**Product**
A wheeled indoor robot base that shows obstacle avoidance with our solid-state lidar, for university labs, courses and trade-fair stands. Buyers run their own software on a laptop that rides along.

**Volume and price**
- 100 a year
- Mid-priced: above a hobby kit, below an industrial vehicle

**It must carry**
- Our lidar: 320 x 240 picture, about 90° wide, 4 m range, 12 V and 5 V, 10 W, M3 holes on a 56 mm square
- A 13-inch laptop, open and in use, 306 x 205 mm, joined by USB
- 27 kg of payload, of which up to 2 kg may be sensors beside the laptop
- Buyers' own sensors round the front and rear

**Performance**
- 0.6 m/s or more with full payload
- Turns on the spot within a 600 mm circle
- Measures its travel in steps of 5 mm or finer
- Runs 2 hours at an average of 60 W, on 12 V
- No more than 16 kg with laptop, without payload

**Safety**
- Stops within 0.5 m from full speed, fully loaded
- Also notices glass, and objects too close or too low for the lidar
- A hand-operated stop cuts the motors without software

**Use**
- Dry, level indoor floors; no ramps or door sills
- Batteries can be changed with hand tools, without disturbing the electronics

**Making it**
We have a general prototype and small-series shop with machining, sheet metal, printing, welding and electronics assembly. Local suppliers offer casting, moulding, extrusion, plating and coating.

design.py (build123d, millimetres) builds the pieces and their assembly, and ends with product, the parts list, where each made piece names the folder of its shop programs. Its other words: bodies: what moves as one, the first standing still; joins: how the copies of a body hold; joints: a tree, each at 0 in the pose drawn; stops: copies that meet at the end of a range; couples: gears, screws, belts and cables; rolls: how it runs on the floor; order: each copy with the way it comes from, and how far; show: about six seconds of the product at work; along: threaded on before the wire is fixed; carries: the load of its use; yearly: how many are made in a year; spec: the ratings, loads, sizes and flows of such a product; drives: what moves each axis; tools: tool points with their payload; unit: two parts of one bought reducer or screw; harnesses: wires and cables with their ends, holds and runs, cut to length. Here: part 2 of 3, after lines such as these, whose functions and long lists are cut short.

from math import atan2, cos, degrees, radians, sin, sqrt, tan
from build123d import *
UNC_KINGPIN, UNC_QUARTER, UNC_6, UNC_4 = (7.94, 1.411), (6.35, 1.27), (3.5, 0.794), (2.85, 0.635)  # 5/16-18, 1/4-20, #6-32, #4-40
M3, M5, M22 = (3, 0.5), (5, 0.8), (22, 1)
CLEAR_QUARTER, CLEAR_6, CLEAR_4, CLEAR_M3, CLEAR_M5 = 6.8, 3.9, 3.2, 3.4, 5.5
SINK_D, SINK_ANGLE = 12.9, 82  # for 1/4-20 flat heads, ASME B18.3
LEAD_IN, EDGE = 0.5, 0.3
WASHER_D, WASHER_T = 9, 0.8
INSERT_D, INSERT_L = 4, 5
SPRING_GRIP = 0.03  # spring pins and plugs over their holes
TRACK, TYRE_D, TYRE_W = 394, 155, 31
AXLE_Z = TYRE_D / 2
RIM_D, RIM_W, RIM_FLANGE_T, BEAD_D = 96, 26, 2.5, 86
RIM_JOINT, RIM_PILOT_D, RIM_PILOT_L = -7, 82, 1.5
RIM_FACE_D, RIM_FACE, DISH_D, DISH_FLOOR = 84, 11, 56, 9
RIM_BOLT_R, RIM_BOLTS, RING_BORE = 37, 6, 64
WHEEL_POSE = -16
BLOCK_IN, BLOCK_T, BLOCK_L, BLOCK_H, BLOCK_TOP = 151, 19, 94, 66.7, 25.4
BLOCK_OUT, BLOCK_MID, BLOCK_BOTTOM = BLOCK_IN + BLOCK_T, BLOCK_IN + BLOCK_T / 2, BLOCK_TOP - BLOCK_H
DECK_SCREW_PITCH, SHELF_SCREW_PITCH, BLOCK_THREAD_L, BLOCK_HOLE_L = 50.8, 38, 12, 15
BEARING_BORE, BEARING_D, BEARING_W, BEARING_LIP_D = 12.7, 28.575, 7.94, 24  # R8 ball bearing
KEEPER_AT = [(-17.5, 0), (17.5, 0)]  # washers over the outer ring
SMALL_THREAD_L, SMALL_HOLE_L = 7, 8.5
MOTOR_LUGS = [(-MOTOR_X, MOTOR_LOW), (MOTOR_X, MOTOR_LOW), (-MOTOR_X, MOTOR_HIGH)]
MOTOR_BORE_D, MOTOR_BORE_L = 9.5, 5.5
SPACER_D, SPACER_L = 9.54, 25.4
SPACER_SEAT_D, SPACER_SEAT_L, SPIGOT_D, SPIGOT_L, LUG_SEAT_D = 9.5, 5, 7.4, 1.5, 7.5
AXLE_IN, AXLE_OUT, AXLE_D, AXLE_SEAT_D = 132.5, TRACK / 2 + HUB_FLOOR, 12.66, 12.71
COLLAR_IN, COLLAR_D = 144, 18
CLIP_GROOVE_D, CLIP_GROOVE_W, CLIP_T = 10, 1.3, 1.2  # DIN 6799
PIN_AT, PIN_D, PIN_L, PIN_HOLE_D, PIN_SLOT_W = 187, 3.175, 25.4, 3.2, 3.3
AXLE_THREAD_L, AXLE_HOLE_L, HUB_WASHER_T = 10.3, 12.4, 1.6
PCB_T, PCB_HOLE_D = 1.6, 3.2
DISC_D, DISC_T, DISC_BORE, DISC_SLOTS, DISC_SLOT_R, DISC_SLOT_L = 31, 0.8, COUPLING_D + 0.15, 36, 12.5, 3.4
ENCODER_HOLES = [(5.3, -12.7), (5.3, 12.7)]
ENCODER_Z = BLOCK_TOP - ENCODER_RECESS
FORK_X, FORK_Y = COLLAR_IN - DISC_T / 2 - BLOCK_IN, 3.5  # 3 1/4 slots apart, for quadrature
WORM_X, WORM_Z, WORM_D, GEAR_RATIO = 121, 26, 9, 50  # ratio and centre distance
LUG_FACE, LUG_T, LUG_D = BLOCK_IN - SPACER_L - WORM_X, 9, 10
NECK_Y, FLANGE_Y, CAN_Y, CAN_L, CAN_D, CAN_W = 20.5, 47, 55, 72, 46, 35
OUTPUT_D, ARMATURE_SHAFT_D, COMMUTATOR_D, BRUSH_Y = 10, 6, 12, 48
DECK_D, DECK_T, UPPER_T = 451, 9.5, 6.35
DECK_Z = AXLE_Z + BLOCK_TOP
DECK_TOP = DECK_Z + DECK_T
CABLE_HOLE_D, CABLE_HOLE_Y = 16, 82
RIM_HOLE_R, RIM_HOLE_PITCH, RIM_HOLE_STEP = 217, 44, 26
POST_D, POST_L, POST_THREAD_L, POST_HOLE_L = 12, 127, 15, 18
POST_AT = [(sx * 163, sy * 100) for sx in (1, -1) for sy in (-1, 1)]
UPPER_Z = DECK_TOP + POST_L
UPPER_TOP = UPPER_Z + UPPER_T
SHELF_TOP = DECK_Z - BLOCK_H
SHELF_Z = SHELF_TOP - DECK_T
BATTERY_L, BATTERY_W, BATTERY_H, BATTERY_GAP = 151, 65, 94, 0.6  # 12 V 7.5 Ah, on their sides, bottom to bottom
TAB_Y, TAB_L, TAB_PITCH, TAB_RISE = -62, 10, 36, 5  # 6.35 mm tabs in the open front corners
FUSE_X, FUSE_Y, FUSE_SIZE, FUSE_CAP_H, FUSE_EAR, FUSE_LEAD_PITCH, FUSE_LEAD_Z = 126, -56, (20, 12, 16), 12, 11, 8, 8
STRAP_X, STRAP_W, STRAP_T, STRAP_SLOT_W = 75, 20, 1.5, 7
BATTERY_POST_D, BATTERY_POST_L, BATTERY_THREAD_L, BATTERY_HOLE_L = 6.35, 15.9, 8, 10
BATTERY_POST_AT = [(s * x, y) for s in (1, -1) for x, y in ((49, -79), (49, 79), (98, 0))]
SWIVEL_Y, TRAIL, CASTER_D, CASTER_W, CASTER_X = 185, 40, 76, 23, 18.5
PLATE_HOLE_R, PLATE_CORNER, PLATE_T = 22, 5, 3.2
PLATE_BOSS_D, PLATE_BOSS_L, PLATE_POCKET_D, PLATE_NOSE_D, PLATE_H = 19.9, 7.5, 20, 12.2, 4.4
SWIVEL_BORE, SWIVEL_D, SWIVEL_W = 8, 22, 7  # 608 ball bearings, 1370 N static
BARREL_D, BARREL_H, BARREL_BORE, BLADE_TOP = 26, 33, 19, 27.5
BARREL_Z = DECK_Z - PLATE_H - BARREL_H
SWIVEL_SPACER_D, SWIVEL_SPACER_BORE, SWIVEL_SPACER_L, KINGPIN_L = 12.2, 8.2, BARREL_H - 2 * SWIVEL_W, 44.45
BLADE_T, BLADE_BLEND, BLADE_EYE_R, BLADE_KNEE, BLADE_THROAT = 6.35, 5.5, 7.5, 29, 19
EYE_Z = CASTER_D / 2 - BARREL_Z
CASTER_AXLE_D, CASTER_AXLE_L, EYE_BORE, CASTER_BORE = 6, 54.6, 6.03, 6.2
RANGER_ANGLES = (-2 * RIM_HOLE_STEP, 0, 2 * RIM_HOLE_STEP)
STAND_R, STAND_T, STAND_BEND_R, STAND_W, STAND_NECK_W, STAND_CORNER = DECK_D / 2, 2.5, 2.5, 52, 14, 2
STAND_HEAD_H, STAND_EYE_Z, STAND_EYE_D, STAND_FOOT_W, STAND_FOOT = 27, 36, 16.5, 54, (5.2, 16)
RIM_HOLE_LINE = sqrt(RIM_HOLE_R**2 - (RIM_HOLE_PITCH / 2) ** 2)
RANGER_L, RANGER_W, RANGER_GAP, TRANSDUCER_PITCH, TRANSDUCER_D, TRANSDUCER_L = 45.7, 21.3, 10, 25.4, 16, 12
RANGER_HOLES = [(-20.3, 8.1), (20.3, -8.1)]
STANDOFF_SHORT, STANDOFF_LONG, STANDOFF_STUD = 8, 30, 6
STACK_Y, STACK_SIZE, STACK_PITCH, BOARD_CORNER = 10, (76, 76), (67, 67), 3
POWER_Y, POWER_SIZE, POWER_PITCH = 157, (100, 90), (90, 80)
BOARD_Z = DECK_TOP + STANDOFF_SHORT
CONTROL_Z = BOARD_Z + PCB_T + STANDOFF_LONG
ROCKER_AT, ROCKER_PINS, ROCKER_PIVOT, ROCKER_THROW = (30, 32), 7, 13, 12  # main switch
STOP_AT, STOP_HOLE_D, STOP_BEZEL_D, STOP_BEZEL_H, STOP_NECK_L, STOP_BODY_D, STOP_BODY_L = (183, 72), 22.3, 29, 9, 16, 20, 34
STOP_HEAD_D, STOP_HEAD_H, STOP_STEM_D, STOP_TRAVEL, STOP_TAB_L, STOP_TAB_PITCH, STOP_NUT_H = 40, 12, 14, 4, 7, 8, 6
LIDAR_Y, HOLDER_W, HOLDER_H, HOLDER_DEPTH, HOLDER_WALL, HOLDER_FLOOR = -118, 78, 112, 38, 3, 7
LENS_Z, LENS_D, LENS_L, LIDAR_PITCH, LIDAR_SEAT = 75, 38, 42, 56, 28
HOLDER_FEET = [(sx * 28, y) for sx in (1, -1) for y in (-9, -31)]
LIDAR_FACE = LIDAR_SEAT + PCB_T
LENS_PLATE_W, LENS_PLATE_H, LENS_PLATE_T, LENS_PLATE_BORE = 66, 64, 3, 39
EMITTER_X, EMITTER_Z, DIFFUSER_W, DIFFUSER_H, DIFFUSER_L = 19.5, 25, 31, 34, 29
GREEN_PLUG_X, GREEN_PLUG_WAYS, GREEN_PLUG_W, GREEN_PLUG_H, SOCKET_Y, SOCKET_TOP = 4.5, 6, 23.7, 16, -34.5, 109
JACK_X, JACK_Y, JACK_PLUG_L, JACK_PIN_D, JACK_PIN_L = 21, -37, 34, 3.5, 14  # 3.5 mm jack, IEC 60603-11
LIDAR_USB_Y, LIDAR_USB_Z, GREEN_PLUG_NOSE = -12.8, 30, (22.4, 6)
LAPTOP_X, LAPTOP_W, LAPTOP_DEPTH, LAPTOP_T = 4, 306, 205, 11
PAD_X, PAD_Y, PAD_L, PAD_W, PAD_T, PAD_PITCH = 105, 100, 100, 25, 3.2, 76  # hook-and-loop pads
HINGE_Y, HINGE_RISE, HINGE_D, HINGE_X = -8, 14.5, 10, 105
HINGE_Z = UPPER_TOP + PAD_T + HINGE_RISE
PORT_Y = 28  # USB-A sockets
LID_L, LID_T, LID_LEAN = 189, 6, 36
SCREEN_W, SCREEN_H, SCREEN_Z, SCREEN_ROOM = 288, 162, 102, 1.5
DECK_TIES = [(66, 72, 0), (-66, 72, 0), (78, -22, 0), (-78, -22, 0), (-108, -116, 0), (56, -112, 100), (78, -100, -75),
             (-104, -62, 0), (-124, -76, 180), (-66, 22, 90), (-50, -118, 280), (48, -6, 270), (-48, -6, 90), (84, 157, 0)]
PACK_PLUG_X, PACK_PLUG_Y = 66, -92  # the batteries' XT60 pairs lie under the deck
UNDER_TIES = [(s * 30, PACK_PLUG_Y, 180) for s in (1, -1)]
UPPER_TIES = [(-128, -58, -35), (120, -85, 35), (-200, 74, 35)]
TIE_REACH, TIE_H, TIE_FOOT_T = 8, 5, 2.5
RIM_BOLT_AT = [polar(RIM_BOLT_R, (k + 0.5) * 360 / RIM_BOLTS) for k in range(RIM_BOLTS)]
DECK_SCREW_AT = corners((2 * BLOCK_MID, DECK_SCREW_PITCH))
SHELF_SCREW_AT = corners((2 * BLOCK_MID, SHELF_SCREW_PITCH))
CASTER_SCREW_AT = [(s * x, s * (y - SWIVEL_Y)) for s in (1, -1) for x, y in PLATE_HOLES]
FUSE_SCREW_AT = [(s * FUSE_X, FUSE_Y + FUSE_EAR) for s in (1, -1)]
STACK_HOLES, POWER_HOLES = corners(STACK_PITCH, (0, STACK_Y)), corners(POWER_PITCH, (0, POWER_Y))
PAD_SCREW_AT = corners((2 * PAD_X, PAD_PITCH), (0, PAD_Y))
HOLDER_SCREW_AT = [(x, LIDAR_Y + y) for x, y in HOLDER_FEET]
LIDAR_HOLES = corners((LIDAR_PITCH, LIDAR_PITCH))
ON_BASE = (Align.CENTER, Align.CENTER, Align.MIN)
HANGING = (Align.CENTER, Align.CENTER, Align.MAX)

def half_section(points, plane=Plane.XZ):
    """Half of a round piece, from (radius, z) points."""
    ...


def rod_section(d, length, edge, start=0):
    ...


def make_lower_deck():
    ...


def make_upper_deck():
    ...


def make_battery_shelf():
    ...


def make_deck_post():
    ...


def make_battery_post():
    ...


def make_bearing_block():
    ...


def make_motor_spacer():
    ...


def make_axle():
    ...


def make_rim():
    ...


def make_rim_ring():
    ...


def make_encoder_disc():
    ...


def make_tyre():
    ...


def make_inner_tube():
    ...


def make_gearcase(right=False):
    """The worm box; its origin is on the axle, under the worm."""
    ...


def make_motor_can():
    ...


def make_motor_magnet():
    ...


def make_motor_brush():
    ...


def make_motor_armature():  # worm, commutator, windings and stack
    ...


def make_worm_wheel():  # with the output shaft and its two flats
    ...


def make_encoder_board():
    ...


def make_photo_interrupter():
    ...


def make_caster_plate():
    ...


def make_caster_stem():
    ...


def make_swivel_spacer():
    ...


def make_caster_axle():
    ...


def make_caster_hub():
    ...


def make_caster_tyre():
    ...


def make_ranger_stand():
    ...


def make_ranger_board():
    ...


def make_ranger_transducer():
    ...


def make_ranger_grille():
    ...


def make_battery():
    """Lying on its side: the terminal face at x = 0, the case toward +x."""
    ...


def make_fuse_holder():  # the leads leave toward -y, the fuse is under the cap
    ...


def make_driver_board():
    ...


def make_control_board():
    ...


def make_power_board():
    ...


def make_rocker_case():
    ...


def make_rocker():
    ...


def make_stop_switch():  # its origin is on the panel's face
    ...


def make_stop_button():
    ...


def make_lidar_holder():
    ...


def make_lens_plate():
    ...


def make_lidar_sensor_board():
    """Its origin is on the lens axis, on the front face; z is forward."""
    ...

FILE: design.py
def make_lidar_processor_board():
    header = LIDAR_SEAT + LIDAR_USB_Y - PCB_T - 1.7
    with BuildPart() as board:
        with Locations((0, -15)):
            with GridLocations(36, 0, 2, 1):
                Box(5, 58, header, align=HANGING)
            with Locations((0, 0, -header)):
                Box(44, 86, PCB_T, align=HANGING)
        with Locations((0, 0, -header - PCB_T)):
            Box(20, 20, 2, align=HANGING)
            with GridLocations(4.5, 0, 5, 1):
                Box(1.5, 20, 8, align=HANGING)  # processor under its heat sink
            with Locations((-6, -26)):
                Box(14, 9, 1.2, align=HANGING)
            with Locations((19, LIDAR_USB_Z - LENS_Z)):
                Box(8, 9, 3.4, align=HANGING)  # USB-C socket
    return board.part


def make_lidar_lens():
    r = LENS_D / 2
    with BuildPart() as lens:
        revolve(half_section([(9, 0), (r - 2, 0), (r - 2, 10), (r, 11), (r, LENS_L - 1), (r - 1, LENS_L), (r - 2.5, LENS_L), (r - 3, LENS_L - 1.5), (12, LENS_L - 2),
                              (12, LENS_L - 3), (8, LENS_L - 3.5), (8, LENS_L - 6), (6, LENS_L - 6), (6, 8), (9, 8)]), Axis.Z)
        with Locations((0, 0, 20)), PolarLocations(r, 24, 7.5):
            Box(1, 1.5, 12, mode=Mode.SUBTRACT)  # focus grip
    return lens.part


def make_lidar_glass():
    with BuildPart() as glass:
        with BuildSketch(Plane.XZ):
            with BuildLine():
                Polyline((0, 4.5), (0, 0), (8, 0), (8, 2))
                TangentArc((0, 4.5), (8, 2), tangent=(1, 0))
            make_face()
        revolve(axis=Axis.Z)
    return glass.part


def make_lidar_emitter():  # laser array on its heat sink
    with BuildPart() as emitter:
        Box(22, 24, 18, align=ON_BASE)
        with Locations((0, 0, 2)), GridLocations(5, 0, 4, 1):
            Box(2.5, 24, 13, align=ON_BASE, mode=Mode.SUBTRACT)
        with Locations((0, 0, 18)), GridLocations(9, 9, 2, 2):
            Box(3.5, 3.5, 1.8, align=ON_BASE)
    return emitter.part


def make_lidar_diffuser():
    with BuildPart() as cap:
        Box(DIFFUSER_W, DIFFUSER_H, DIFFUSER_L, align=ON_BASE)
        fillet([e for e in cap.edges() if e.center().Z > 1], 1)
        Box(DIFFUSER_W - 4, DIFFUSER_H - 4, DIFFUSER_L - 2, align=ON_BASE, mode=Mode.SUBTRACT)
    return cap.part


def make_terminal_plug():
    """Screw terminals at 3.81 pitch; the wires enter from +y."""
    with BuildPart() as plug:
        Box(GREEN_PLUG_W, 11, GREEN_PLUG_H, align=ON_BASE)
        chamfer(plug.edges().filter_by(Axis.X).group_by(Axis.Z)[-1], 1.5)
        Box(*[size + SPRING_GRIP for size in GREEN_PLUG_NOSE], 6, align=HANGING)
        with Locations((0, 0, GREEN_PLUG_H)), GridLocations(3.81, 0, GREEN_PLUG_WAYS, 1):
            Hole(1.4, 2)
    return plug.part


def make_jack_plug():
    with BuildPart() as plug:
        revolve(rod_section(JACK_PIN_D, JACK_PIN_L + 1, 0.8, -JACK_PIN_L), Axis.Z)
        revolve(half_section([(0, 0), (4, 0), (4, 16), (3, 20), (2.2, JACK_PLUG_L), (0, JACK_PLUG_L)]), Axis.Z)
    return plug.part


# ---------------------------------------------------------------- laptop: origins on the hinge


def make_laptop_base():
    top = LAPTOP_T - HINGE_RISE
    with BuildPart() as base:
        with BuildSketch(Plane.XY.offset(-HINGE_RISE)):
            with Locations((0, 7)):
                RectangleRounded(LAPTOP_W, LAPTOP_DEPTH, 8, align=(Align.CENTER, Align.MIN))
        extrude(amount=LAPTOP_T)
        fillet(base.edges().group_by(Axis.Z)[0], 3)
        with GridLocations(2 * HINGE_X, 0, 2, 1):
            Cylinder(HINGE_D / 2, 24, rotation=(0, 90, 0))
            Box(24, 12, HINGE_RISE - 5, align=(Align.CENTER, Align.MIN, Align.MAX))
        Cylinder(2.03, LAPTOP_W, rotation=(0, 90, 0), mode=Mode.SUBTRACT)
        with Locations((0, PORT_Y, LAPTOP_T / 2 + 0.5 - HINGE_RISE)), GridLocations(LAPTOP_W, 0, 2, 1):
            Box(24, 12.5, 5, mode=Mode.SUBTRACT)
        with BuildSketch(Plane.XY.offset(top)):  # keyboard well and touch pad
            with Locations((0, 77)):
                RectangleRounded(272, 100, 3)
            with Locations((0, 170)):
                RectangleRounded(100, 62, 3)
        extrude(amount=-1.5, mode=Mode.SUBTRACT)
    return base.part


def make_laptop_keyboard():
    with BuildPart() as keys:
        Box(268, 96, 0.5, align=ON_BASE)
        with BuildSketch():
            with GridLocations(19, 19, 14, 5):
                Rectangle(16, 16)
            with Locations((0, 38)):
                Rectangle(111, 16)
        extrude(amount=1.5)
    return keys.part


def make_laptop_lid():
    with BuildPart() as lid:
        with BuildSketch(Plane.XZ) as panel:
            Rectangle(LAPTOP_W, LID_L, align=(Align.CENTER, Align.MIN))
            fillet(panel.vertices().group_by(Axis.Y)[-1], 5)
        extrude(amount=LID_T / 2, both=True)
        fillet([e for e in lid.edges().group_by(Axis.Y)[0] if e.center().Z > 1], 2)
        Cylinder(HINGE_D / 2, LAPTOP_W - 8, rotation=(0, 90, 0))
        with GridLocations(2 * HINGE_X, 0, 2, 1):
            Box(24.4, HINGE_D + 1, HINGE_D + 1, mode=Mode.SUBTRACT)
        Cylinder(2, LAPTOP_W - 8, rotation=(0, 90, 0))
        with Locations((0, LID_T / 2, SCREEN_Z)):
            Box(SCREEN_W + 2 * SCREEN_ROOM, 2, SCREEN_H + 2 * SCREEN_ROOM, mode=Mode.SUBTRACT)
    return lid.part


def make_laptop_screen():
    with BuildPart() as screen:
        Box(SCREEN_W, 1, SCREEN_H)
    return screen.part


# ---------------------------------------------------------------- standard parts


def make_tube(d, bore, length):
    with BuildPart() as tube:
        Cylinder(d / 2, length, align=ON_BASE)
        Hole(bore / 2)
    return tube.part


def make_bearing_ring(d, bore, width):
    with BuildPart() as ring:
        add(make_tube(d, bore, width))
        chamfer(ring.edges().filter_by(GeomType.CIRCLE), EDGE)
    return ring.part


def make_screw(d, length, head, head_d, head_h, key=0):
    """Cap, button, pan or flat head, with a hexagon socket of that key, or else a cross recess."""
    r, rim, tip = d / 2, head_d / 2, 0.12 * d
    crown = {"cap": [(r, 0), (rim, 0), (rim, 0.9 * head_h), (0.9 * rim, head_h)],
             "button": [(r, 0), (rim, 0), (rim, 0.15 * head_h), (0.88 * rim, 0.5 * head_h), (0.68 * rim, 0.82 * head_h), (0.45 * rim, head_h)],
             "pan": [(r, 0), (rim, 0), (rim, 0.5 * head_h), (0.85 * rim, 0.85 * head_h), (0.6 * rim, head_h)],
             "flat": [(r, (r - rim) / tan(radians(SINK_ANGLE / 2))), (rim, 0)]}[head]
    top = crown[-1][1]
    with BuildPart() as screw:
        revolve(half_section([(0, -length), (r - tip, -length), (r, tip - length), *crown, (0, top)]), Axis.Z)
        with BuildSketch(Plane.XY.offset(top)):
            if key:
                RegularPolygon(key / 2, 6, major_radius=False)
            else:
                Rectangle(rim, 0.22 * d)
                Rectangle(0.22 * d, rim)
        extrude(amount=-0.55 * head_h, mode=Mode.SUBTRACT)
    return screw.part


def make_set_screw():
    with BuildPart() as screw:
        revolve(rod_section(M3[0], 4, 0.35, -4), Axis.Z)
        with BuildSketch():
            RegularPolygon(0.75, 6, major_radius=False)
        extrude(amount=-1.5, mode=Mode.SUBTRACT)
    return screw.part


def make_hexagon(flats, height, thread):
    with BuildPart() as nut:
        with BuildSketch():
            RegularPolygon(flats / 2, 6, major_radius=False)
        extrude(amount=height)
        Hole(thread[0] / 2)
    return nut.part


def make_standoff(length):
    with BuildPart() as standoff:
        with BuildSketch():
            RegularPolygon(2.5, 6, major_radius=False)
        extrude(amount=length)
        Cylinder(M3[0] / 2, STANDOFF_STUD, align=HANGING)
        with Locations((0, 0, length)):
            Hole(M3[0] / 2, STANDOFF_STUD)
    return standoff.part


def make_insert():
    with BuildPart() as insert:
        Cylinder(INSERT_D / 2, INSERT_L, align=HANGING)
        Hole(M3[0] / 2)
    return insert.part


def make_e_clip():
    with BuildPart() as clip:
        with BuildSketch():
            Circle(CLIP_GROOVE_D)
            Circle(CLIP_GROOVE_D / 2, mode=Mode.SUBTRACT)
            Polygon((0, -4.2), (CLIP_GROOVE_D, -5.5), (CLIP_GROOVE_D, 5.5), (0, 4.2), align=None, mode=Mode.SUBTRACT)
        extrude(amount=CLIP_T)
    return clip.part


def make_pad():
    with BuildPart() as pad:
        Box(PAD_W, PAD_L, PAD_T, align=ON_BASE)
        with Locations((0, 0, PAD_T)), GridLocations(0, PAD_PITCH, 1, 2):
            CounterSinkHole(CLEAR_4 / 2, UNC_4[0], counter_sink_angle=SINK_ANGLE)
    return pad.part


def make_battery_strap():
    with BuildPart() as strap:
        with BuildSketch(Plane.YZ):
            RectangleRounded(BATTERY_L + 2 * STRAP_T, BATTERY_W + DECK_T + 2 * STRAP_T, STRAP_T)
            Rectangle(BATTERY_L, BATTERY_W + DECK_T, mode=Mode.SUBTRACT)
        extrude(amount=STRAP_W / 2, both=True)
    return strap.part


def make_tie_mount():
    """A saddle for a cable along x, with its screw beside it."""
    with BuildPart() as mount:
        with BuildSketch():
            SlotCenterPoint((0, TIE_REACH - 1), (0, TIE_REACH), 9)
        extrude(amount=TIE_FOOT_T)
        Box(9, 8, TIE_H, align=ON_BASE)
        with Locations((0, 0, TIE_FOOT_T)):
            Box(4, 8, 1.4, align=ON_BASE, mode=Mode.SUBTRACT)
        with Locations((0, TIE_REACH)):
            Hole(CLEAR_6 / 2)
    return mount.part


# ---------------------------------------------------------------- places


def outward(x, y=0, z=0):
    """In a drive or caster: z along the axle, away from the middle."""
    return Location(Plane((x, y, z), x_dir=(0, 1, 0), z_dir=(1, 0, 0)))


def forward(x, y, z):
    """z toward -y, y up."""
    return Pos(x, y, z) * Rot(90, 0, 0)


def rearward(x, y, z):
    return Pos(x, y, z) * Rot(-90, 0, 0)


def point(place, x=0, y=0, z=0):
    return [round(v, 3) for v in (place * Pos(x, y, z)).position]


def way(place, x, y, z):
    return [round(b - a, 3) for a, b in zip(point(place), point(place, x, y, z))]


def copies(piece, *numbers):
    return [f"{piece}-{n}" for n in numbers]


def share(piece, k, each=1):
    """The copies of a piece that belong to the k-th of several like groups."""
    return copies(piece, *range((k - 1) * each + 1, k * each + 1))


FLIP = Rot(180, 0, 0)
SIDES = (1, -1)
DRIVES = [Pos(0, 0, AXLE_Z) * Rot(0, 0, a) for a in (0, 180)]
SPINS = [drive * outward(0) * Rot(0, 0, WHEEL_POSE) for drive in DRIVES]
WHEELS = [spin * Pos(0, 0, TRACK / 2) for spin in SPINS]
WORMS = [rearward(s * WORM_X, 0, AXLE_Z + WORM_Z) for s in SIDES]
ENCODERS = [drive * Pos(BLOCK_IN, 0, ENCODER_Z) for drive in DRIVES]
CASTERS = [Rot(0, 0, a) * Pos(0, -SWIVEL_Y, 0) for a in (0, 180)]
CASTER_WHEELS = [caster * Pos(0, TRAIL, CASTER_D / 2) * Rot(0, 0, a) * outward(CASTER_X) for caster in CASTERS for a in (0, 180)]
SWIVEL_BEARINGS = [caster * Pos(0, 0, BARREL_Z + z) for caster in CASTERS for z in (0, SWIVEL_W + SWIVEL_SPACER_L)]
KEEPERS = [drive * outward(BLOCK_OUT, *at) for drive in DRIVES for at in KEEPER_AT]
AXLE_ENDS = [wheel * Pos(0, 0, CASTER_AXLE_L / 2 - CASTER_X) for wheel in CASTER_WHEELS]
UNDER_POSTS = [Pos(*at, SHELF_Z) * FLIP for at in BATTERY_POST_AT]
STANDS = [Rot(0, 0, a) * Pos(0, -STAND_R, DECK_TOP) for a in RANGER_ANGLES]
RANGERS = [stand * forward(0, STAND_T + RANGER_GAP, STAND_EYE_Z) for stand in STANDS]
TRANSDUCERS = [ranger * Pos(s * TRANSDUCER_PITCH / 2, 0, 0) for ranger in RANGERS for s in SIDES]
RANGER_BOLTS = [ranger * Pos(*at) for ranger in RANGERS for at in RANGER_HOLES]
RANGER_SCREWS = [place * end for end in (Pos(0, 0, -PCB_T) * FLIP, Pos(0, 0, RANGER_GAP + STAND_T)) for place in RANGER_BOLTS]
BATTERIES = [Pos(0, 0, SHELF_TOP + BATTERY_W / 2) * Rot(0, a, 0) * Pos(-BATTERY_H - BATTERY_GAP / 2, 0, 0) for a in (180, 0)]
FUSES = [Pos(s * FUSE_X, FUSE_Y, SHELF_TOP) for s in SIDES]
STOP = Pos(*STOP_AT, UPPER_TOP)
ROCKER = Pos(0, POWER_Y, BOARD_Z + PCB_T) * Pos(*ROCKER_AT)
ROCKER_ON = Pos(0, 0, ROCKER_PIVOT) * Rot(ROCKER_THROW, 0, 0)
HOLDER = Pos(0, LIDAR_Y, UPPER_TOP)
LIDAR = HOLDER * forward(0, -LIDAR_FACE, LENS_Z)
EMITTERS = [LIDAR * Pos(s * EMITTER_X, EMITTER_Z - LENS_Z, 0) for s in SIDES]
GREEN_PLUG, JACK_PLUG = HOLDER * Pos(GREEN_PLUG_X, SOCKET_Y, SOCKET_TOP), HOLDER * Pos(JACK_X, JACK_Y, SOCKET_TOP)
LAPTOP = Pos(LAPTOP_X, HINGE_Y, HINGE_Z)
LID = LAPTOP * Rot(LID_LEAN, 0, 0)
TIES = [*[Pos(x, y, DECK_TOP) * Rot(0, 0, a) for x, y, a in DECK_TIES],
        *[Pos(x, y, DECK_Z) * Rot(0, 0, a) * Rot(0, 180, 0) for x, y, a in UNDER_TIES],
        *[Pos(x, y, UPPER_TOP) * Rot(0, 0, a) for x, y, a in UPPER_TIES]]


def at_each(places, piece):
    return [place * piece for place in places]


if __name__ == "__main__":
    flat_head = make_screw(UNC_QUARTER[0], 19, "flat", SINK_D, 4, 3.97)
    small_screw = make_screw(UNC_4[0], 6.35, "pan", 5.5, 2)
    deck_screw = make_screw(UNC_6[0], 9.5, "pan", 6.8, 2.4)
    washer = make_tube(WASHER_D, CLEAR_4, WASHER_T)
    assembly = Compound(children=[
        Pos(0, 0, DECK_Z) * make_lower_deck(),  # Lower deck-1
        Pos(0, 0, UPPER_Z) * make_upper_deck(),  # Upper deck-1
        Pos(0, 0, SHELF_Z) * make_battery_shelf(),  # Battery shelf-1
        *at_each([Pos(*at, DECK_TOP) for at in POST_AT], make_deck_post()),  # Deck post
        *at_each([Pos(*at, z) * turn for z, turn in ((DECK_Z, FLIP), (UPPER_TOP, Rot())) for at in POST_AT], make_screw(UNC_QUARTER[0], 19, "button", 11.1, 3.4, 3.97)),  # Post screw
        *at_each([Pos(*at, DECK_TOP) for at in DECK_SCREW_AT] + [Pos(*at, SHELF_Z) * FLIP for at in SHELF_SCREW_AT], flat_head),  # Block screw
        *at_each([Pos(*at, SHELF_TOP) for at in BATTERY_POST_AT], make_battery_post()),  # Battery post
        *at_each([place * Pos(0, 0, WASHER_T) for place in UNDER_POSTS], make_screw(UNC_4[0], 15.9, "pan", 5.5, 2)),  # Battery post screw
        *at_each(BATTERIES, make_battery()),  # Battery
        *at_each([Pos(s * STRAP_X, 0, SHELF_Z + (BATTERY_W + DECK_T) / 2) for s in SIDES], make_battery_strap()),  # Battery strap
        *at_each(FUSES, make_fuse_holder()),  # Fuse holder

        *at_each([drive * outward(BLOCK_IN) for drive in DRIVES], make_bearing_block()),  # Bearing block
        *at_each([drive * outward(BLOCK_OUT - BEARING_W) for drive in DRIVES], make_bearing_ring(BEARING_D, 18.4, BEARING_W)),  # Axle bearing outer
        *at_each([drive * outward(BLOCK_OUT - BEARING_W) for drive in DRIVES], make_bearing_ring(18, BEARING_BORE, BEARING_W)),  # Axle bearing inner
        *at_each(KEEPERS + AXLE_ENDS + UNDER_POSTS, washer),  # Washer
        *at_each([place * Pos(0, 0, WASHER_T) for place in KEEPERS + AXLE_ENDS] + [e * Pos(*at, PCB_T) for e in ENCODERS for at in ENCODER_HOLES] + RANGER_SCREWS, small_screw),  # Small screw
        *at_each([spin * Pos(0, 0, AXLE_IN) for spin in SPINS], make_axle()),  # Axle
        *at_each([spin * Pos(0, 0, BLOCK_OUT + 0.05) * Rot(0, 0, 90) for spin in SPINS], make_e_clip()),  # Axle clip
        *at_each([spin * rearward(0, -PIN_L / 2, PIN_AT) for spin in SPINS], make_tube(PIN_HOLE_D + SPRING_GRIP, 1.8, PIN_L)),  # Roll pin
        *at_each([spin * Pos(0, 0, COLLAR_IN - DISC_T) for spin in SPINS], make_encoder_disc()),  # Encoder disc
        *at_each(ENCODERS, make_encoder_board()),  # Encoder board
        *at_each([e * Pos(FORK_X, s * FORK_Y, 0) for e in ENCODERS for s in SIDES], make_photo_interrupter()),  # Photo interrupter
        *at_each(WHEELS, make_rim()),  # Rim
        *at_each(WHEELS, make_rim_ring()),  # Rim ring
        *at_each(WHEELS, make_tyre()),  # Tyre
        *at_each(WHEELS, make_inner_tube()),  # Inner tube
        *at_each([wheel * Pos(*at, RIM_FACE) for wheel in WHEELS for at in RIM_BOLT_AT], make_screw(UNC_6[0], 22.2, "button", 6.6, 1.9, 1.98)),  # Rim screw
        *at_each([wheel * Pos(0, 0, DISH_FLOOR) for wheel in WHEELS], make_tube(18.6, CLEAR_QUARTER, HUB_WASHER_T)),  # Hub washer
        *at_each([wheel * Pos(0, 0, DISH_FLOOR + HUB_WASHER_T) for wheel in WHEELS], make_screw(UNC_QUARTER[0], 12.7, "button", 11.1, 3.4, 3.97)),  # Hub screw
        Pos(WORM_X, 0, AXLE_Z) * make_gearcase(),  # Left gearcase-1
        Pos(-WORM_X, 0, AXLE_Z) * make_gearcase(right=True),  # Right gearcase-1
        *at_each([worm * Pos(0, 0, CAN_Y) for worm in WORMS], make_motor_can()),  # Motor can
        *at_each([worm * Pos(0, 0, CAN_Y + 10) * Rot(0, 0, a) for worm in WORMS for a in (0, 180)], make_motor_magnet()),  # Motor magnet
        *at_each([worm * Rot(0, 0, a) * rearward(0, 12, BRUSH_Y) for worm in WORMS for a in (0, 180)], make_motor_brush()),  # Motor brush
        *at_each(WORMS, make_motor_armature()),  # Motor armature
        *at_each([spin * Pos(0, 0, WORM_X) for spin in SPINS], make_worm_wheel()),  # Worm wheel
        *at_each([drive * outward(BLOCK_IN - SPACER_L - SPIGOT_L, s * y, z) for drive, s in zip(DRIVES, SIDES) for y, z in MOTOR_LUGS], make_motor_spacer()),  # Motor spacer
        *at_each([drive * outward(BLOCK_OUT - MOTOR_BORE_L, s * y, z) for drive, s in zip(DRIVES, SIDES) for y, z in MOTOR_LUGS], make_screw(M5[0], 50, "cap", 8.5, 5, 4)),  # Motor screw

        *at_each([caster * Pos(0, 0, DECK_Z) for caster in CASTERS], make_caster_plate()),  # Caster plate
        *at_each([Pos(*at, DECK_Z - PLATE_T) * FLIP for at in CASTER_SCREW_AT], make_screw(UNC_6[0], 9.5, "cap", 5.7, 3.5, 2.78)),  # Caster screw
        *at_each([caster * Pos(0, 0, BARREL_Z) for caster in CASTERS], make_caster_stem()),  # Caster stem
        *at_each(SWIVEL_BEARINGS, make_bearing_ring(SWIVEL_D, 12.9, SWIVEL_W)),  # Swivel bearing outer
        *at_each(SWIVEL_BEARINGS, make_bearing_ring(12.5, SWIVEL_BORE, SWIVEL_W)),  # Swivel bearing inner
        *at_each([place * Pos(0, 0, SWIVEL_W) for place in SWIVEL_BEARINGS[::2]], make_swivel_spacer()),  # Swivel spacer
        *at_each([place * FLIP for place in SWIVEL_BEARINGS[::2]], make_screw(UNC_KINGPIN[0], KINGPIN_L, "cap", 11.1, 4, 3.97)),  # Kingpin
        *at_each([caster * outward(-CASTER_AXLE_L / 2, TRAIL, CASTER_D / 2) for caster in CASTERS], make_caster_axle()),  # Caster axle
        *at_each([caster * rearward(0, TRAIL + CASTER_AXLE_D / 2 + 4, CASTER_D / 2) for caster in CASTERS], make_set_screw()),  # Set screw
        *at_each(CASTER_WHEELS, make_caster_hub()),  # Caster hub
        *at_each(CASTER_WHEELS, make_caster_tyre()),  # Caster tyre

        *at_each(STANDS, make_ranger_stand()),  # Ranger stand
        *at_each([stand * Pos(s * RIM_HOLE_PITCH / 2, STAND_R - RIM_HOLE_LINE, STAND_T) for stand in STANDS for s in SIDES], deck_screw),  # Stand screw
        *at_each(RANGERS, make_ranger_board()),  # Ranger board
        *at_each(TRANSDUCERS, make_ranger_transducer()),  # Ranger transducer
        *at_each([place * Pos(0, 0, TRANSDUCER_L - 2) for place in TRANSDUCERS], make_ranger_grille()),  # Ranger grille
        *at_each(RANGER_BOLTS, make_hexagon(4.76, RANGER_GAP, UNC_4)),  # Ranger spacer

        *at_each([Pos(*at, DECK_TOP) for at in STACK_HOLES + POWER_HOLES], make_standoff(STANDOFF_SHORT)),  # Short standoff
        *at_each([Pos(*at, BOARD_Z + PCB_T) for at in STACK_HOLES] + [LIDAR * Pos(*at) for at in LIDAR_HOLES], make_standoff(STANDOFF_LONG)),  # Long standoff
        Pos(0, STACK_Y, BOARD_Z) * make_driver_board(),  # Driver board-1
        Pos(0, STACK_Y, CONTROL_Z) * make_control_board(),  # Control board-1
        Pos(0, POWER_Y, BOARD_Z) * make_power_board(),  # Power board-1
        *at_each([Pos(*at, CONTROL_Z + PCB_T) for at in STACK_HOLES] + [Pos(*at, BOARD_Z + PCB_T) for at in POWER_HOLES], make_screw(M3[0], 6, "pan", 5.6, 2.4)),  # Board screw
        ROCKER * make_rocker_case(),  # Rocker switch-1
        ROCKER * ROCKER_ON * make_rocker(),  # Main rocker-1
        STOP * make_stop_switch(),  # Stop switch-1
        STOP * make_stop_button(),  # Stop button-1
        Pos(*STOP_AT, UPPER_Z) * FLIP * make_hexagon(27, STOP_NUT_H, M22),  # Stop nut-1
        *at_each(TIES, make_tie_mount()),  # Tie mount
        *at_each([tie * Pos(0, TIE_REACH, TIE_FOOT_T) for tie in TIES] + [Pos(*at, SHELF_TOP + TIE_FOOT_T) for at in FUSE_SCREW_AT], deck_screw),  # Mount screw

        HOLDER * make_lidar_holder(),  # Lidar holder-1
        *at_each([HOLDER * Pos(*at) * FLIP for at in HOLDER_FEET] + [LIDAR * Pos(*at, -PCB_T) for at in LIDAR_HOLES], make_insert()),  # Insert
        *at_each([Pos(*at, UPPER_Z) * FLIP for at in HOLDER_SCREW_AT], make_screw(M3[0], 12, "pan", 5.6, 2.4)),  # Holder screw
        LIDAR * make_lidar_sensor_board(),  # Lidar sensor board-1
        LIDAR * Pos(0, 0, -PCB_T) * make_lidar_processor_board(),  # Lidar processor board-1
        LIDAR * make_lidar_lens(),  # Lidar lens-1
        LIDAR * Pos(0, 0, LENS_L - 6) * make_lidar_glass(),  # Lidar glass-1
        *at_each(EMITTERS, make_lidar_emitter()),  # Lidar emitter
        *at_each(EMITTERS, make_lidar_diffuser()),  # Lidar diffuser
        LIDAR * Pos(0, 0, STANDOFF_LONG) * make_lens_plate(),  # Lens plate-1
        *at_each([LIDAR * Pos(*at, STANDOFF_LONG + LENS_PLATE_T) for at in LIDAR_HOLES], make_screw(M3[0], 8, "button", 5.7, 1.65, 2)),  # Lens plate screw
        GREEN_PLUG * make_terminal_plug(),  # Terminal plug-1
        JACK_PLUG * make_jack_plug(),  # Jack plug-1
        *at_each([Pos(s * PAD_X, PAD_Y, UPPER_TOP) for s in SIDES], make_pad()),  # Pad
        *at_each([Pos(*at, UPPER_TOP + PAD_T) for at in PAD_SCREW_AT], make_screw(UNC_4[0], 9.5, "flat", 2 * UNC_4[0], 1.8)),  # Pad screw
        LAPTOP * make_laptop_base(),  # Laptop base-1
        LAPTOP * Pos(0, 77, LAPTOP_T - HINGE_RISE - 1.5) * make_laptop_keyboard(),  # Laptop keyboard-1
        LID * make_laptop_lid(),  # Laptop lid-1
        LID * Pos(0, LID_T / 2 - 0.5, SCREEN_Z) * make_laptop_screen(),  # Laptop screen-1
    ])


# ---------------------------------------------------------------- pieces


def made(name, material, finish, *threads):
    return {name: {"folder": name.lower().replace(" ", "_"), "material": material, "finish": finish, **({"threads": list(threads)} if threads else {})}}


def bought(name, material, finish, grams=None, *threads, **more):
    return {"bought": name, "material": material, "finish": finish, **({"grams": grams} if grams else {}), **({"threads": list(threads)} if threads else {}), **more}


def tapped(thread, start, end):
    return {"male": False, "d": thread[0], "pitch": thread[1], "from": list(start), "to": list(end)}


def shank(thread, end, start=0, forming=False):
    return {"male": True, "d": thread[0], "pitch": -thread[1] if forming else thread[1], "from": [0, 0, -start], "to": [0, 0, -end]}


def screw(name, thread, length, finish="zinc steel", **how):
    return bought(name, "bolt steel 23MnB4", finish, None, shank(thread, length, **how))


def standoff(length, forming=False):
    return bought(f"male-female hexagon standoff M3 x {length}", "brass C360", "nickel", None,
                  shank(M3, STANDOFF_STUD, forming=forming), tapped(M3, (0, 0, length), (0, 0, length - STANDOFF_STUD)))


def gearcase(side):
    return bought(GEARMOTOR, "aluminium A380", "aluminium", 130, *[tapped(M5, (side * (LUG_FACE - SPIGOT_L - EDGE), y, z), (side * (LUG_FACE - LUG_T), y, z)) for y, z in MOTOR_LUGS])


ALUMINIUM, STAINLESS, BLACK, BLACKENED = "aluminium 6061-T6", "stainless steel 303", "#1c1c1e plastic", "blackened steel"
GEARMOTOR = "window-lift DC motor with 50:1 worm gearbox, 12 V 5 A, 100 rpm, 9.6 N m stalled"

PNEUMATIC = "pneumatic tyre 6 x 1-1/4 inch with inner tube"
RANGER = "ultrasonic ranger 40 kHz, 5 V 35 mA, 3 m"
TOF_LIDAR = "solid-state time-of-flight lidar, 320 x 240, 850 nm class 1, 4 m, 12 V and 5 V, 10 W"
COMPUTER = "13 inch laptop with its own battery and torque hinge"
ROCKER_SWITCH = "rocker switch on-off with board pins, 14 V DC 20 A"
STOP_SWITCH = "latching mushroom stop switch 22 mm, twist to release, one break contact, 24 V DC 3 A"
R8 = "shielded ball bearing R8ZZ C3, 12.7 x 28.575 x 7.94"  # C3 clearance, as both rings are pressed

pieces = {
    **made("Lower deck", "HDPE", BLACK),
    **made("Upper deck", "HDPE", BLACK),
    **made("Battery shelf", "HDPE", BLACK),
    **made("Deck post", ALUMINIUM, "aluminium", tapped(UNC_QUARTER, (0, 0, 0), (0, 0, POST_THREAD_L)), tapped(UNC_QUARTER, (0, 0, POST_L), (0, 0, POST_L - POST_THREAD_L))),
    **made("Battery post", ALUMINIUM, "aluminium", tapped(UNC_4, (0, 0, 0), (0, 0, BATTERY_THREAD_L))),
    **made("Bearing block", ALUMINIUM, "aluminium",
           *[tapped(UNC_QUARTER, (s * pitch / 2, y, BLOCK_T / 2), (s * pitch / 2, y + depth, BLOCK_T / 2))
             for pitch, y, depth in ((DECK_SCREW_PITCH, BLOCK_TOP, -BLOCK_THREAD_L), (SHELF_SCREW_PITCH, BLOCK_BOTTOM, BLOCK_THREAD_L)) for s in SIDES],
           *[tapped(UNC_4, (*at, BLOCK_T), (*at, BLOCK_T - SMALL_THREAD_L)) for at in KEEPER_AT],
           *[tapped(UNC_4, (x, ENCODER_Z, z), (x, ENCODER_Z - SMALL_THREAD_L, z)) for z, x in ENCODER_HOLES]),
    **made("Motor spacer", ALUMINIUM, "aluminium"),
    **made("Axle", STAINLESS, "stainless steel", tapped(UNC_QUARTER, (0, 0, AXLE_OUT - AXLE_IN), (0, 0, AXLE_OUT - AXLE_IN - AXLE_THREAD_L))),
    **made("Rim", ALUMINIUM, "aluminium"),
    **made("Rim ring", ALUMINIUM, "aluminium", *[tapped(UNC_6, (*at, RIM_JOINT), (*at, -RIM_W / 2)) for at in RIM_BOLT_AT]),
    **made("Encoder disc", "ABS", "black plastic"),
    **made("Caster plate", ALUMINIUM, "aluminium", tapped(UNC_KINGPIN, (0, 0, -PLATE_H), (0, 0, PLATE_BOSS_L))),
    **made("Caster stem", ALUMINIUM, "aluminium", tapped(M3, (0, TRAIL + BLADE_EYE_R, EYE_Z), (0, TRAIL + CASTER_AXLE_D / 2, EYE_Z))),
    **made("Swivel spacer", STAINLESS, "stainless steel"),
    **made("Caster axle", STAINLESS, "stainless steel", tapped(UNC_4, (0, 0, 0), (0, 0, SMALL_THREAD_L)), tapped(UNC_4, (0, 0, CASTER_AXLE_L), (0, 0, CASTER_AXLE_L - SMALL_THREAD_L))),
    **made("Caster hub", "acetal (POM)", "#3a3a3c plastic"),
    **made("Ranger stand", "aluminium 5052-H32", "aluminium"),
    **made("Lidar holder", "PETG", "#8b9092 plastic"),
    **made("Lens plate", "acrylic", "#c4c8cc plastic"),
    **made("Encoder board", "FR4", "green plastic"),
    **made("Driver board", "FR4", "blue plastic"),
    **made("Control board", "FR4", "blue plastic"),
    **made("Power board", "FR4", "blue plastic"),

    "Left gearcase": gearcase(1),
    "Right gearcase": gearcase(-1),
    "Motor can": bought(GEARMOTOR, "steel DC01", BLACKENED, 135),
    "Motor magnet": bought(GEARMOTOR, "ferrite", "dark grey paint", 40),
    "Motor brush": bought(GEARMOTOR, "carbon", "black paint", 1),
    "Motor armature": bought(GEARMOTOR, "steel", "copper", 200),
    "Worm wheel": bought(GEARMOTOR, "steel", "white plastic", 40),  # an acetal wheel on a steel shaft
    "Tyre": bought(PNEUMATIC, "rubber NR", "black rubber", 115),
    "Inner tube": bought(PNEUMATIC, "rubber", "black rubber", 35),
    "Caster tyre": bought("ribbed rubber tyre 76 x 23", "rubber NR", "black rubber", 55),
    "Axle bearing outer": bought(R8, "bearing steel 100Cr6", "steel", 16),
    "Axle bearing inner": bought(R8, "bearing steel 100Cr6", "steel", 7),
    "Swivel bearing outer": {"bought": "BEARING 608"},
    "Swivel bearing inner": {"bought": "BEARING 608"},
    "Battery": bought("sealed lead-acid battery 12 V 7.5 Ah", "ABS", "#4a4c4e plastic", 2450),
    "Photo interrupter": bought("slotted photo interrupter ITR9608, 3.3 V 15 mA", "PC", "black plastic", 1),
    "Rocker switch": bought(ROCKER_SWITCH, "PA6", "black plastic", 4),
    "Main rocker": bought(ROCKER_SWITCH, "PA6", "black plastic", 1),
    "Stop switch": bought(STOP_SWITCH, "PA6", "black plastic", 20, shank(M22, STOP_NECK_L)),
    "Stop button": bought(STOP_SWITCH, "PA6", "#c0281e plastic", 10),
    "Stop nut": bought("panel nut M22 x 1", "PA6", "black plastic", None, tapped(M22, (0, 0, 0), (0, 0, STOP_NUT_H))),
    "Fuse holder": bought("capped mini blade fuse holder with AWG14 leads and fuse, 32 V 20 A", "PA6", "black plastic", 10),
    "Ranger board": bought(RANGER, "FR4", "#1d3f36 plastic", 5),
    "Ranger transducer": bought(RANGER, "aluminium", "aluminium", 2),
    "Ranger grille": bought(RANGER, "steel", "black paint", 0.1),
    "Lidar sensor board": bought(TOF_LIDAR, "FR4", "#14382c plastic", 40),
    "Lidar processor board": bought(TOF_LIDAR, "FR4", "black plastic", 40),
    "Lidar lens": bought(TOF_LIDAR, "aluminium", "black paint", 70),
    "Lidar glass": bought(TOF_LIDAR, "glass", "#2a2a3c plastic", 2),
    "Lidar emitter": bought(TOF_LIDAR, "aluminium", "aluminium", 17),
    "Lidar diffuser": bought(TOF_LIDAR, "PC", "#a9a9b6 plastic", 10),
    "Terminal plug": bought("pluggable terminal block 3.81, 6 ways, 8 A", "PA6", "#46b08c plastic", 7),
    "Jack plug": bought("jack plug 3.5 mm, 3 poles", "PVC", "black plastic", 3),
    "Laptop base": bought(COMPUTER, "aluminium", "#9ea3a6 paint", 1150),
    "Laptop keyboard": bought(COMPUTER, "ABS", "black plastic", 90),
    "Laptop lid": bought(COMPUTER, "aluminium", "#9ea3a6 paint", 270),
    "Laptop screen": bought(COMPUTER, "glass", "#10141c plastic", 190),
    "Pad": bought("hook-and-loop pad 100 x 25, screw-on hooks and self-adhesive loops", "PA6", "black plastic", 5),
    "Battery strap": bought("hook-and-loop strap 20 x 500", "fabric", "black fabric", 8),
    "Tie mount": bought("screw-on cable tie mount", "PA6", "black plastic"),

    "Block screw": screw("countersunk socket screw 1/4-20 x 3/4 with locking patch", UNC_QUARTER, 19, BLACKENED, start=4),
    "Post screw": screw("button head socket screw 1/4-20 x 3/4 with locking patch", UNC_QUARTER, 19, BLACKENED),
    "Hub screw": screw("button head socket screw 1/4-20 x 1/2 with locking patch", UNC_QUARTER, 12.7),
    "Rim screw": screw("button head socket screw #6-32 x 7/8 with locking patch", UNC_6, 22.2),
    "Caster screw": screw("socket cap screw #6-32 x 3/8", UNC_6, 9.5, BLACKENED, forming=True),
    "Stand screw": screw("pan head screw #6-32 x 3/8", UNC_6, 9.5, forming=True),
    "Mount screw": screw("pan head screw #6-32 x 3/8, black", UNC_6, 9.5, BLACKENED, forming=True),
    "Pad screw": screw("countersunk screw #4-40 x 3/8", UNC_4, 9.5, start=1.7, forming=True),
    "Small screw": screw("pan head screw #4-40 x 1/4 with locking patch", UNC_4, 6.35),
    "Battery post screw": screw("pan head screw #4-40 x 5/8", UNC_4, 15.9),
    "Kingpin": screw("low head socket cap screw 5/16-18 x 1-3/4 with locking patch", UNC_KINGPIN, KINGPIN_L),  # clamps both inner rings and their spacer
    "Motor screw": {"bought": "ISO4762 M5x50"},  # fitted with thread locker
    "Set screw": {"bought": "ISO4026 M3x4"},  # fitted with thread locker
    "Board screw": {"bought": "ISO7045 M3x6"},
    "Holder screw": {"bought": "ISO7045 M3x12"},
    "Lens plate screw": {"bought": "ISO7380 M3x8", "finish": BLACKENED},
    "Insert": {"bought": f"INSERT M3x{INSERT_L}"},
    "Ranger spacer": bought("female hexagon standoff #4-40, 10 long", "aluminium", "aluminium", None, tapped(UNC_4, (0, 0, 0), (0, 0, RANGER_GAP))),
    "Short standoff": standoff(STANDOFF_SHORT, forming=True),
    "Long standoff": standoff(STANDOFF_LONG),
    "Washer": bought("large washer ISO 7093, 3.2 x 9", "steel", "zinc steel"),
    "Hub washer": bought("washer 1/4 USS", "steel", "zinc steel"),
    "Roll pin": bought("coiled spring pin 1/8 x 1", "spring steel", BLACKENED),
    "Axle clip": {"bought": "DIN6799 10"},
}

# ---------------------------------------------------------------- bodies, joints and order

HANDS = ((1, "left", 1), (2, "right", -1))
ENDS = ((1, "front"), (2, "rear"))
CASTER_NAMES = ["front left caster wheel", "front right caster wheel", "rear right caster wheel", "rear left caster wheel"]
UP, DOWN, FRONT = [0, 0, 1], [0, 0, -1], [0, -1, 0]


def put(items, source=None, travel=30):
    step = {"put": [items] if isinstance(items, str) else items}
    return {**step, "from": source, "travel": travel} if source else step


def motor_copies(k, hand):
    return [f"{hand.title()} gearcase-1", f"Motor can-{k}", *share("Motor magnet", k, 2), *share("Motor brush", k, 2), f"Motor armature-{k}", f"Worm wheel-{k}"]


def drive_steps(k, hand, side):
    outside, inside, spin = [side, 0, 0], [-side, 0, 0], SPINS[k - 1]
    return [
        {"group": f"{hand} wheel", "steps": [put(f"Rim-{k}"), put([f"Tyre-{k}", f"Inner tube-{k}"], inside, 40), put(f"Rim ring-{k}", inside), put(share("Rim screw", k, RIM_BOLTS), outside)]},
        {"group": f"{hand} axle", "steps": [put(f"Axle-{k}"), put(f"Encoder disc-{k}", inside)]},
        {"group": f"{hand} encoder", "steps": [put(f"Encoder board-{k}"), put(share("Photo interrupter", k, 2), DOWN)]},
        {"group": f"{hand} drive", "steps": [
            put(f"Bearing block-{k}"), put([f"Axle bearing outer-{k}", f"Axle bearing inner-{k}"], outside),
            put(share("Washer", k, 2), outside), put(share("Small screw", k, 2), outside),
            put(f"@{hand} axle", inside, 80), put(f"Axle clip-{k}", way(spin, 0, -1, 0), 60), put(f"Roll pin-{k}", way(spin, 0, 1, 0)),
            put(f"@{hand} encoder", UP), put(share("Small screw", k + 4, 2), UP),
            put(share("Motor spacer", k, 3), inside), put(motor_copies(k, hand), inside, 60), put(share("Motor screw", k, 3), outside, 60),
            put(f"@{hand} wheel", outside, 50), put(f"Hub washer-{k}", outside), put(f"Hub screw-{k}", outside)]},
        put(f"@{hand} drive", DOWN, 80), put(share("Block screw", 3 - k, 2), UP)]


def caster_steps(k, end):
    caster, steps = CASTERS[k - 1], []
    for n in (2 * k - 1, 2 * k):
        outside = way(CASTER_WHEELS[n - 1], 0, 0, 1)
        steps += [put(f"@{CASTER_NAMES[n - 1]}", outside, 40), put(f"Washer-{n + 4}", outside), put(f"Small screw-{n + 4}", outside)]
    lower, upper = [[f"Swivel bearing outer-{n}", f"Swivel bearing inner-{n}"] for n in (2 * k - 1, 2 * k)]
    return [
        *[{"group": CASTER_NAMES[n - 1], "steps": [put(f"Caster hub-{n}"), put(f"Caster tyre-{n}", way(CASTER_WHEELS[n - 1], 0, 0, 1))]} for n in (2 * k - 1, 2 * k)],
        {"group": f"{end} caster", "steps": [
            put(f"Caster stem-{k}"), put(upper, UP), put(f"Swivel spacer-{k}", DOWN, 70), put(lower, DOWN, 50),
            put(f"Caster axle-{k}", [1, 0, 0], 60), put(f"Set screw-{k}", way(caster, 0, 1, 0)), *steps]},
        put(f"Caster plate-{k}", DOWN), put(share("Caster screw", k, 3), DOWN), put(f"@{end} caster", DOWN), put(f"Kingpin-{k}", DOWN, 110)]


LIDAR_COPIES = ["Lidar sensor board-1", "Lidar processor board-1", "Lidar lens-1", "Lidar glass-1", *copies("Lidar emitter", 1, 2), *copies("Lidar diffuser", 1, 2)]
DECK_MOUNTS = range(1, len(DECK_TIES) + 1)
UNDER_MOUNTS = range(DECK_MOUNTS.stop, DECK_MOUNTS.stop + len(UNDER_TIES))
UPPER_MOUNTS = range(UNDER_MOUNTS.stop, len(TIES) + 1)
FUSE_SCREWS = copies("Mount screw", len(TIES) + 1, len(TIES) + 2)

order = [
    put("Lower deck-1"),
    put(copies("Tie mount", *UNDER_MOUNTS), DOWN), put(copies("Mount screw", *UNDER_MOUNTS), DOWN),
    *[step for end in ENDS for step in caster_steps(*end)],
    *[step for hand in HANDS for step in drive_steps(*hand)],
    {"group": "shelf", "steps": [put("Battery shelf-1"), put(share("Battery post", 1, 6), UP),
                                 put(copies("Washer", *range(9, 15)), DOWN), put(share("Battery post screw", 1, 6), DOWN),
                                 put(copies("Fuse holder", 1, 2), UP), put(FUSE_SCREWS, UP),
                                 put(copies("Battery", 1, 2), UP), {"put": copies("Battery strap", 1, 2), "in_place": "tied"}]},
    put("@shelf", DOWN, 110), put(share("Block screw", 2, 4), DOWN),
    put(copies("Tie mount", *DECK_MOUNTS), UP), put(copies("Mount screw", *DECK_MOUNTS), UP), put(share("Short standoff", 1, 8), UP),
    {"group": "power unit", "steps": [put("Power board-1"), put(["Rocker switch-1", "Main rocker-1"], UP)]},
    put("@power unit", UP), put(share("Board screw", 2, 4), UP),
    put("Driver board-1", UP), put(share("Long standoff", 1, 4), UP), put("Control board-1", UP), put(share("Board screw", 1, 4), UP),
    put(share("Ranger stand", 1, 3), UP), put(share("Stand screw", 1, 6), UP, 15),
    *[step for k, stand in enumerate(STANDS, 1) for step in (
        {"group": f"ranger {k}", "steps": [put([f"Ranger board-{k}", *share("Ranger transducer", k, 2), *share("Ranger grille", k, 2)]),
                                           put(share("Ranger spacer", k, 2), way(stand, 0, -1, 0)), put(share("Small screw", k + 6, 2), way(stand, 0, 1, 0))]},
        put(f"@ranger {k}", way(stand, 0, 1, 0)), put(share("Small screw", k + 9, 2), way(stand, 0, -1, 0)))],
    put(share("Deck post", 1, 4), UP), put(share("Post screw", 1, 4), DOWN),
    {"group": "lidar", "steps": [
        put("Lidar holder-1"), put(share("Insert", 1, 4), DOWN), put(share("Insert", 2, 4), FRONT), put(LIDAR_COPIES, FRONT, 50),
        put(share("Long standoff", 2, 4), FRONT, 50), put("Lens plate-1", FRONT), put(share("Lens plate screw", 1, 4), FRONT),
        put(["Terminal plug-1", "Jack plug-1"], UP)]},
    {"group": "top", "steps": [put("Upper deck-1"), put("@lidar", UP), put(share("Holder screw", 1, 4), DOWN),
                               put(copies("Tie mount", *UPPER_MOUNTS), UP), put(copies("Mount screw", *UPPER_MOUNTS), UP),
                               put(copies("Pad", 1, 2), UP), put(share("Pad screw", 1, 4), UP),
                               put(["Stop switch-1", "Stop button-1"], UP, 50), put("Stop nut-1", DOWN, 50)]},
    put("@top", UP), put(share("Post screw", 2, 4), UP),
    put(["Laptop base-1", "Laptop keyboard-1", "Laptop lid-1", "Laptop screen-1"], UP, 170),
]

bodies = {
    "frame": ["Lower deck-1"],
    **{f"{hand} wheel": [*[f"{piece}-{k}" for piece in ("Axle", "Axle bearing inner", "Axle clip", "Roll pin", "Encoder disc", "Rim", "Rim ring", "Tyre", "Inner tube",
                                                       "Hub washer", "Hub screw", "Worm wheel")], *share("Rim screw", k, RIM_BOLTS)] for k, hand, _ in HANDS},
    **{f"{hand} armature": [f"Motor armature-{k}"] for k, hand, _ in HANDS},
    **{f"{end} caster": [f"Caster stem-{k}", *share("Swivel bearing outer", k, 2), f"Caster axle-{k}", f"Set screw-{k}",
                         *share("Washer", k + 2, 2), *share("Small screw", k + 2, 2)] for k, end in ENDS},
    **{name: [f"Caster hub-{n}", f"Caster tyre-{n}"] for n, name in enumerate(CASTER_NAMES, 1)},
    "main switch": ["Main rocker-1"],
    "motor stop": ["Stop button-1"],
    "lid": ["Laptop lid-1", "Laptop screen-1"],
}


def hinge(name, at, axis, on="frame", moves=None, **more):
    return {"name": name, "type": "hinge", "on": on, "moves": moves or name, "at": at, "axis": axis, **more}


joints = [
    *[hinge(f"{hand} wheel", [side * (BLOCK_OUT - BEARING_W / 2), 0, AXLE_Z], [1, 0, 0]) for _, hand, side in HANDS],
    *[hinge(f"{hand} armature", point(WORMS[k - 1]), [0, 1, 0]) for k, hand, _ in HANDS],
    *[hinge(f"{end} swivel", point(CASTERS[k - 1], 0, 0, BARREL_Z + BARREL_H / 2), UP, moves=f"{end} caster") for k, end in ENDS],
    *[hinge(name, point(place), [1, 0, 0], on=f"{name.split()[0]} caster") for name, place in zip(CASTER_NAMES, CASTER_WHEELS)],
    hinge("main switch", point(ROCKER * ROCKER_ON), [1, 0, 0], range=[-2 * ROCKER_THROW, 0], holds_by=["Rocker switch-1", "Main rocker-1"]),
    {"name": "motor stop", "type": "slide", "on": "frame", "moves": "motor stop", "at": point(STOP), "axis": DOWN, "range": [0, STOP_TRAVEL], "holds_by": ["Stop switch-1", "Stop button-1"]},
    hinge("lid", point(LAPTOP, HINGE_X), [1, 0, 0], range=[-90 - LID_LEAN, 0], holds_by=["Laptop base-1", "Laptop lid-1"]),
]

joins = [
    *[join for k in (1, 2) for join in (
        [f"Axle bearing outer-{k}", f"Bearing block-{k}", "press"], [f"Axle-{k}", f"Axle bearing inner-{k}", "press"], [f"Axle clip-{k}", f"Axle-{k}", "snap"],
        [f"Roll pin-{k}", f"Axle-{k}", "press"], [f"Encoder disc-{k}", f"Axle-{k}", "glue"],
        *[[spacer, f"Bearing block-{k}", "press"] for spacer in share("Motor spacer", k, 3)],
        [f"Battery strap-{k}", "Battery shelf-1", "tie"], [f"Battery strap-{k}", f"Battery-{k}", "tie"],  # wound round both and closed by hook and loop
        ["Laptop base-1", f"Pad-{k}", "glue"])],  # only the loop half is stuck on, and it peels off the hooks
    ["Rocker switch-1", "Power board-1", "solder"],
    *[[f"Photo interrupter-{n}", f"Encoder board-{(n + 1) // 2}", "solder"] for n in range(1, 5)],
    *[[f"Swivel bearing outer-{n}", f"Caster stem-{(n + 1) // 2}", "press"] for n in range(1, 5)],
    *[[insert, "Lidar holder-1", "press"] for insert in share("Insert", 1, 8)],  # knurled, and pressed in hot
    ["Terminal plug-1", "Lidar sensor board-1", "press"], ["Jack plug-1", "Lidar sensor board-1", "press"],  # plugged by hand, held by contact springs
]

# ---------------------------------------------------------------- wiring
# Rails
#   BATTERIES     12 V, 6 A a battery and 20 A peak: insulated spades, a 20 A fuse beside each plus tab, XT60 pairs (30 A), AWG14 silicone (28 A)
#   MOTORS        12 V, 10 A and 40 A peak, through the 40 A relay on the power board
#   +12V_L, _R    12 V, 5 A and 20 A peak each, behind a 7.5 A self-resetting breaker, an AWG14 silicone pair to each bridge
#   +12V          12 V 1.2 A, behind a 2 A fuse and the main switch, AWG22 to the control board, the lidar's emitters and the stop switch
#   +5V_LIDAR     5 V 0.7 A from its own 2 A converter on the power board
#   +5V, +3V3     0.3 A and 0.2 A from the control board's regulators; the laptop runs on its own battery
# Motors: 5 A rated and 20 A stalled, leads "Left motor" and "Right motor"; two BTN8982 half bridges each, with dead time, current limit and thermal cut-out
#   The controller reads both currents and cuts them back to 5 A after 0.5 s; if it doesn't, the breaker opens a stalled motor within seconds
# Stop: the mushroom's break contact, "Motor stop", drops the relay, which lays the bridges on a braking resistor; a watchdog turns them off if the controller hangs
# Encoders: control board J4 and J5, "Left encoder" and "Right encoder"
# Rangers: J8 to J10, "Ranger 1" to "Ranger 3"
# Lidar: "Lidar supply"; obstacle messages to J6, "Lidar signal"; depth frames to the laptop, "Lidar USB"; laptop to J2, "Control USB"

BRIDGE_COMMANDS = ["R_A", "R_B", "ENABLE", "L_A", "L_B"]
BRIDGE_SIGNALS = ["R_SENSE", *BRIDGE_COMMANDS, "L_SENSE", "GND"]
REAR, SLEEVES = [0, 1, 0], "numbered sleeves"
FLAT, ABOVE_STACK = DECK_TOP + 4, CONTROL_Z + 25  # heights at which leads lie and arch


def socket(board, ref, **more):
    return {"board": f"{board} board-1", "ref": ref, **more}


def tied(n, rise=1.5):
    return {"tie": f"Tie mount-{n}", "at": point(TIES[n - 1], 0, 0, TIE_H + rise), "along": way(TIES[n - 1], 1, 0, 0)}


def lead(name, after, a, b, via, wires=(), holds=None, cables=None, **run):
    """A harness between two ends; wires are (net, size and colour, amps), pin to like pin."""
    return {"name": name, "after": after, "ends": {"a": a, "b": b}, "holds": holds or {}, "runs": [{"via": ["a", *via, "b"], **run}],
            "wires": [[net, f"a.{pin}", f"b.{pin}", kind, amps] for pin, (net, kind, amps) in enumerate(wires, 1)], "cables": cables or []}


def battery_leads(k, hand, side):
    """The fuse's link and the pack's lead are fitted on the bench; the feed stays on the deck when the shelf comes off."""
    plus, minus = [{"on": f"Battery-{k}", "by": "spade 6.3", "at": point(BATTERIES[k - 1], -TAB_RISE, TAB_Y, s * TAB_PITCH / 2), "out": FRONT} for s in SIDES]
    fuse_in, fuse_out = [{"on": f"Fuse holder-{k}", "by": "lead", "at": point(FUSES[k - 1], -s * side * FUSE_LEAD_PITCH / 2, -FUSE_SIZE[1] / 2, FUSE_LEAD_Z), "out": FRONT} for s in SIDES]
    under, pack, feed = tied(UNDER_MOUNTS[k - 1], 3.2), f"Battery {k}", f"Battery feed {k}"
    pair = {"by": "XT60 2", "at": [side * PACK_PLUG_X, PACK_PLUG_Y, under["at"][2]], "row": REAR}
    red, black = "AWG14 silicone red", "AWG14 silicone black"
    return [
        lead(f"Fuse link {k}", "Battery strap-1", plus, fuse_in, [61 - 11 * side], [(f"BAT_{k}", red, 6)], cover="sleeve"),
        {"name": pack, "after": "Battery strap-1", "ends": {"fuse": fuse_out, "minus": minus, "plug": {**pair, "out": [side, 0, 0], "mates": f"{feed}.a", "after": "Laptop base-1"}},
         "runs": [{"via": ["fuse", 100, [side * 128, -88, 70], "plug"], "cover": "sleeve"}, ["minus", 47 - 15 * side, "plug"]],
         "wires": [["BATTERIES", "fuse.1", "plug.1", red, 6], ["GND", "minus.1", "plug.2", black, 6]]},
        lead(feed, "@power unit", {**pair, "out": [-side, 0, 0], "mates": f"{pack}.plug", "after": "Laptop base-1"}, socket("Power", f"J{k}", out=FRONT),
             [23, "under", 142, [side * 4, -CABLE_HOLE_Y - 1, DECK_Z + 4], [side * 14, -70, FLAT + 8], [side * 44, -40, FLAT + 2], "deck", 130, [side * 46, 40, FLAT + 6], [side * 40, 72, FLAT + 22]],
             [("BATTERIES", red, 6), ("GND", black, 6)], {"under": under, "deck": tied(k + 11, 3.2)}),
        lead(f"{hand.title()} bridge supply", "Driver board-1", socket("Power", f"J{k + 2}", out=FRONT), socket("Driver", f"J{k}", out=REAR), [62, [side * 7, CABLE_HOLE_Y, FLAT + 17]],
             [(f"+12V_{hand[0].upper()}", red, 5), ("GND", black, 5)])]
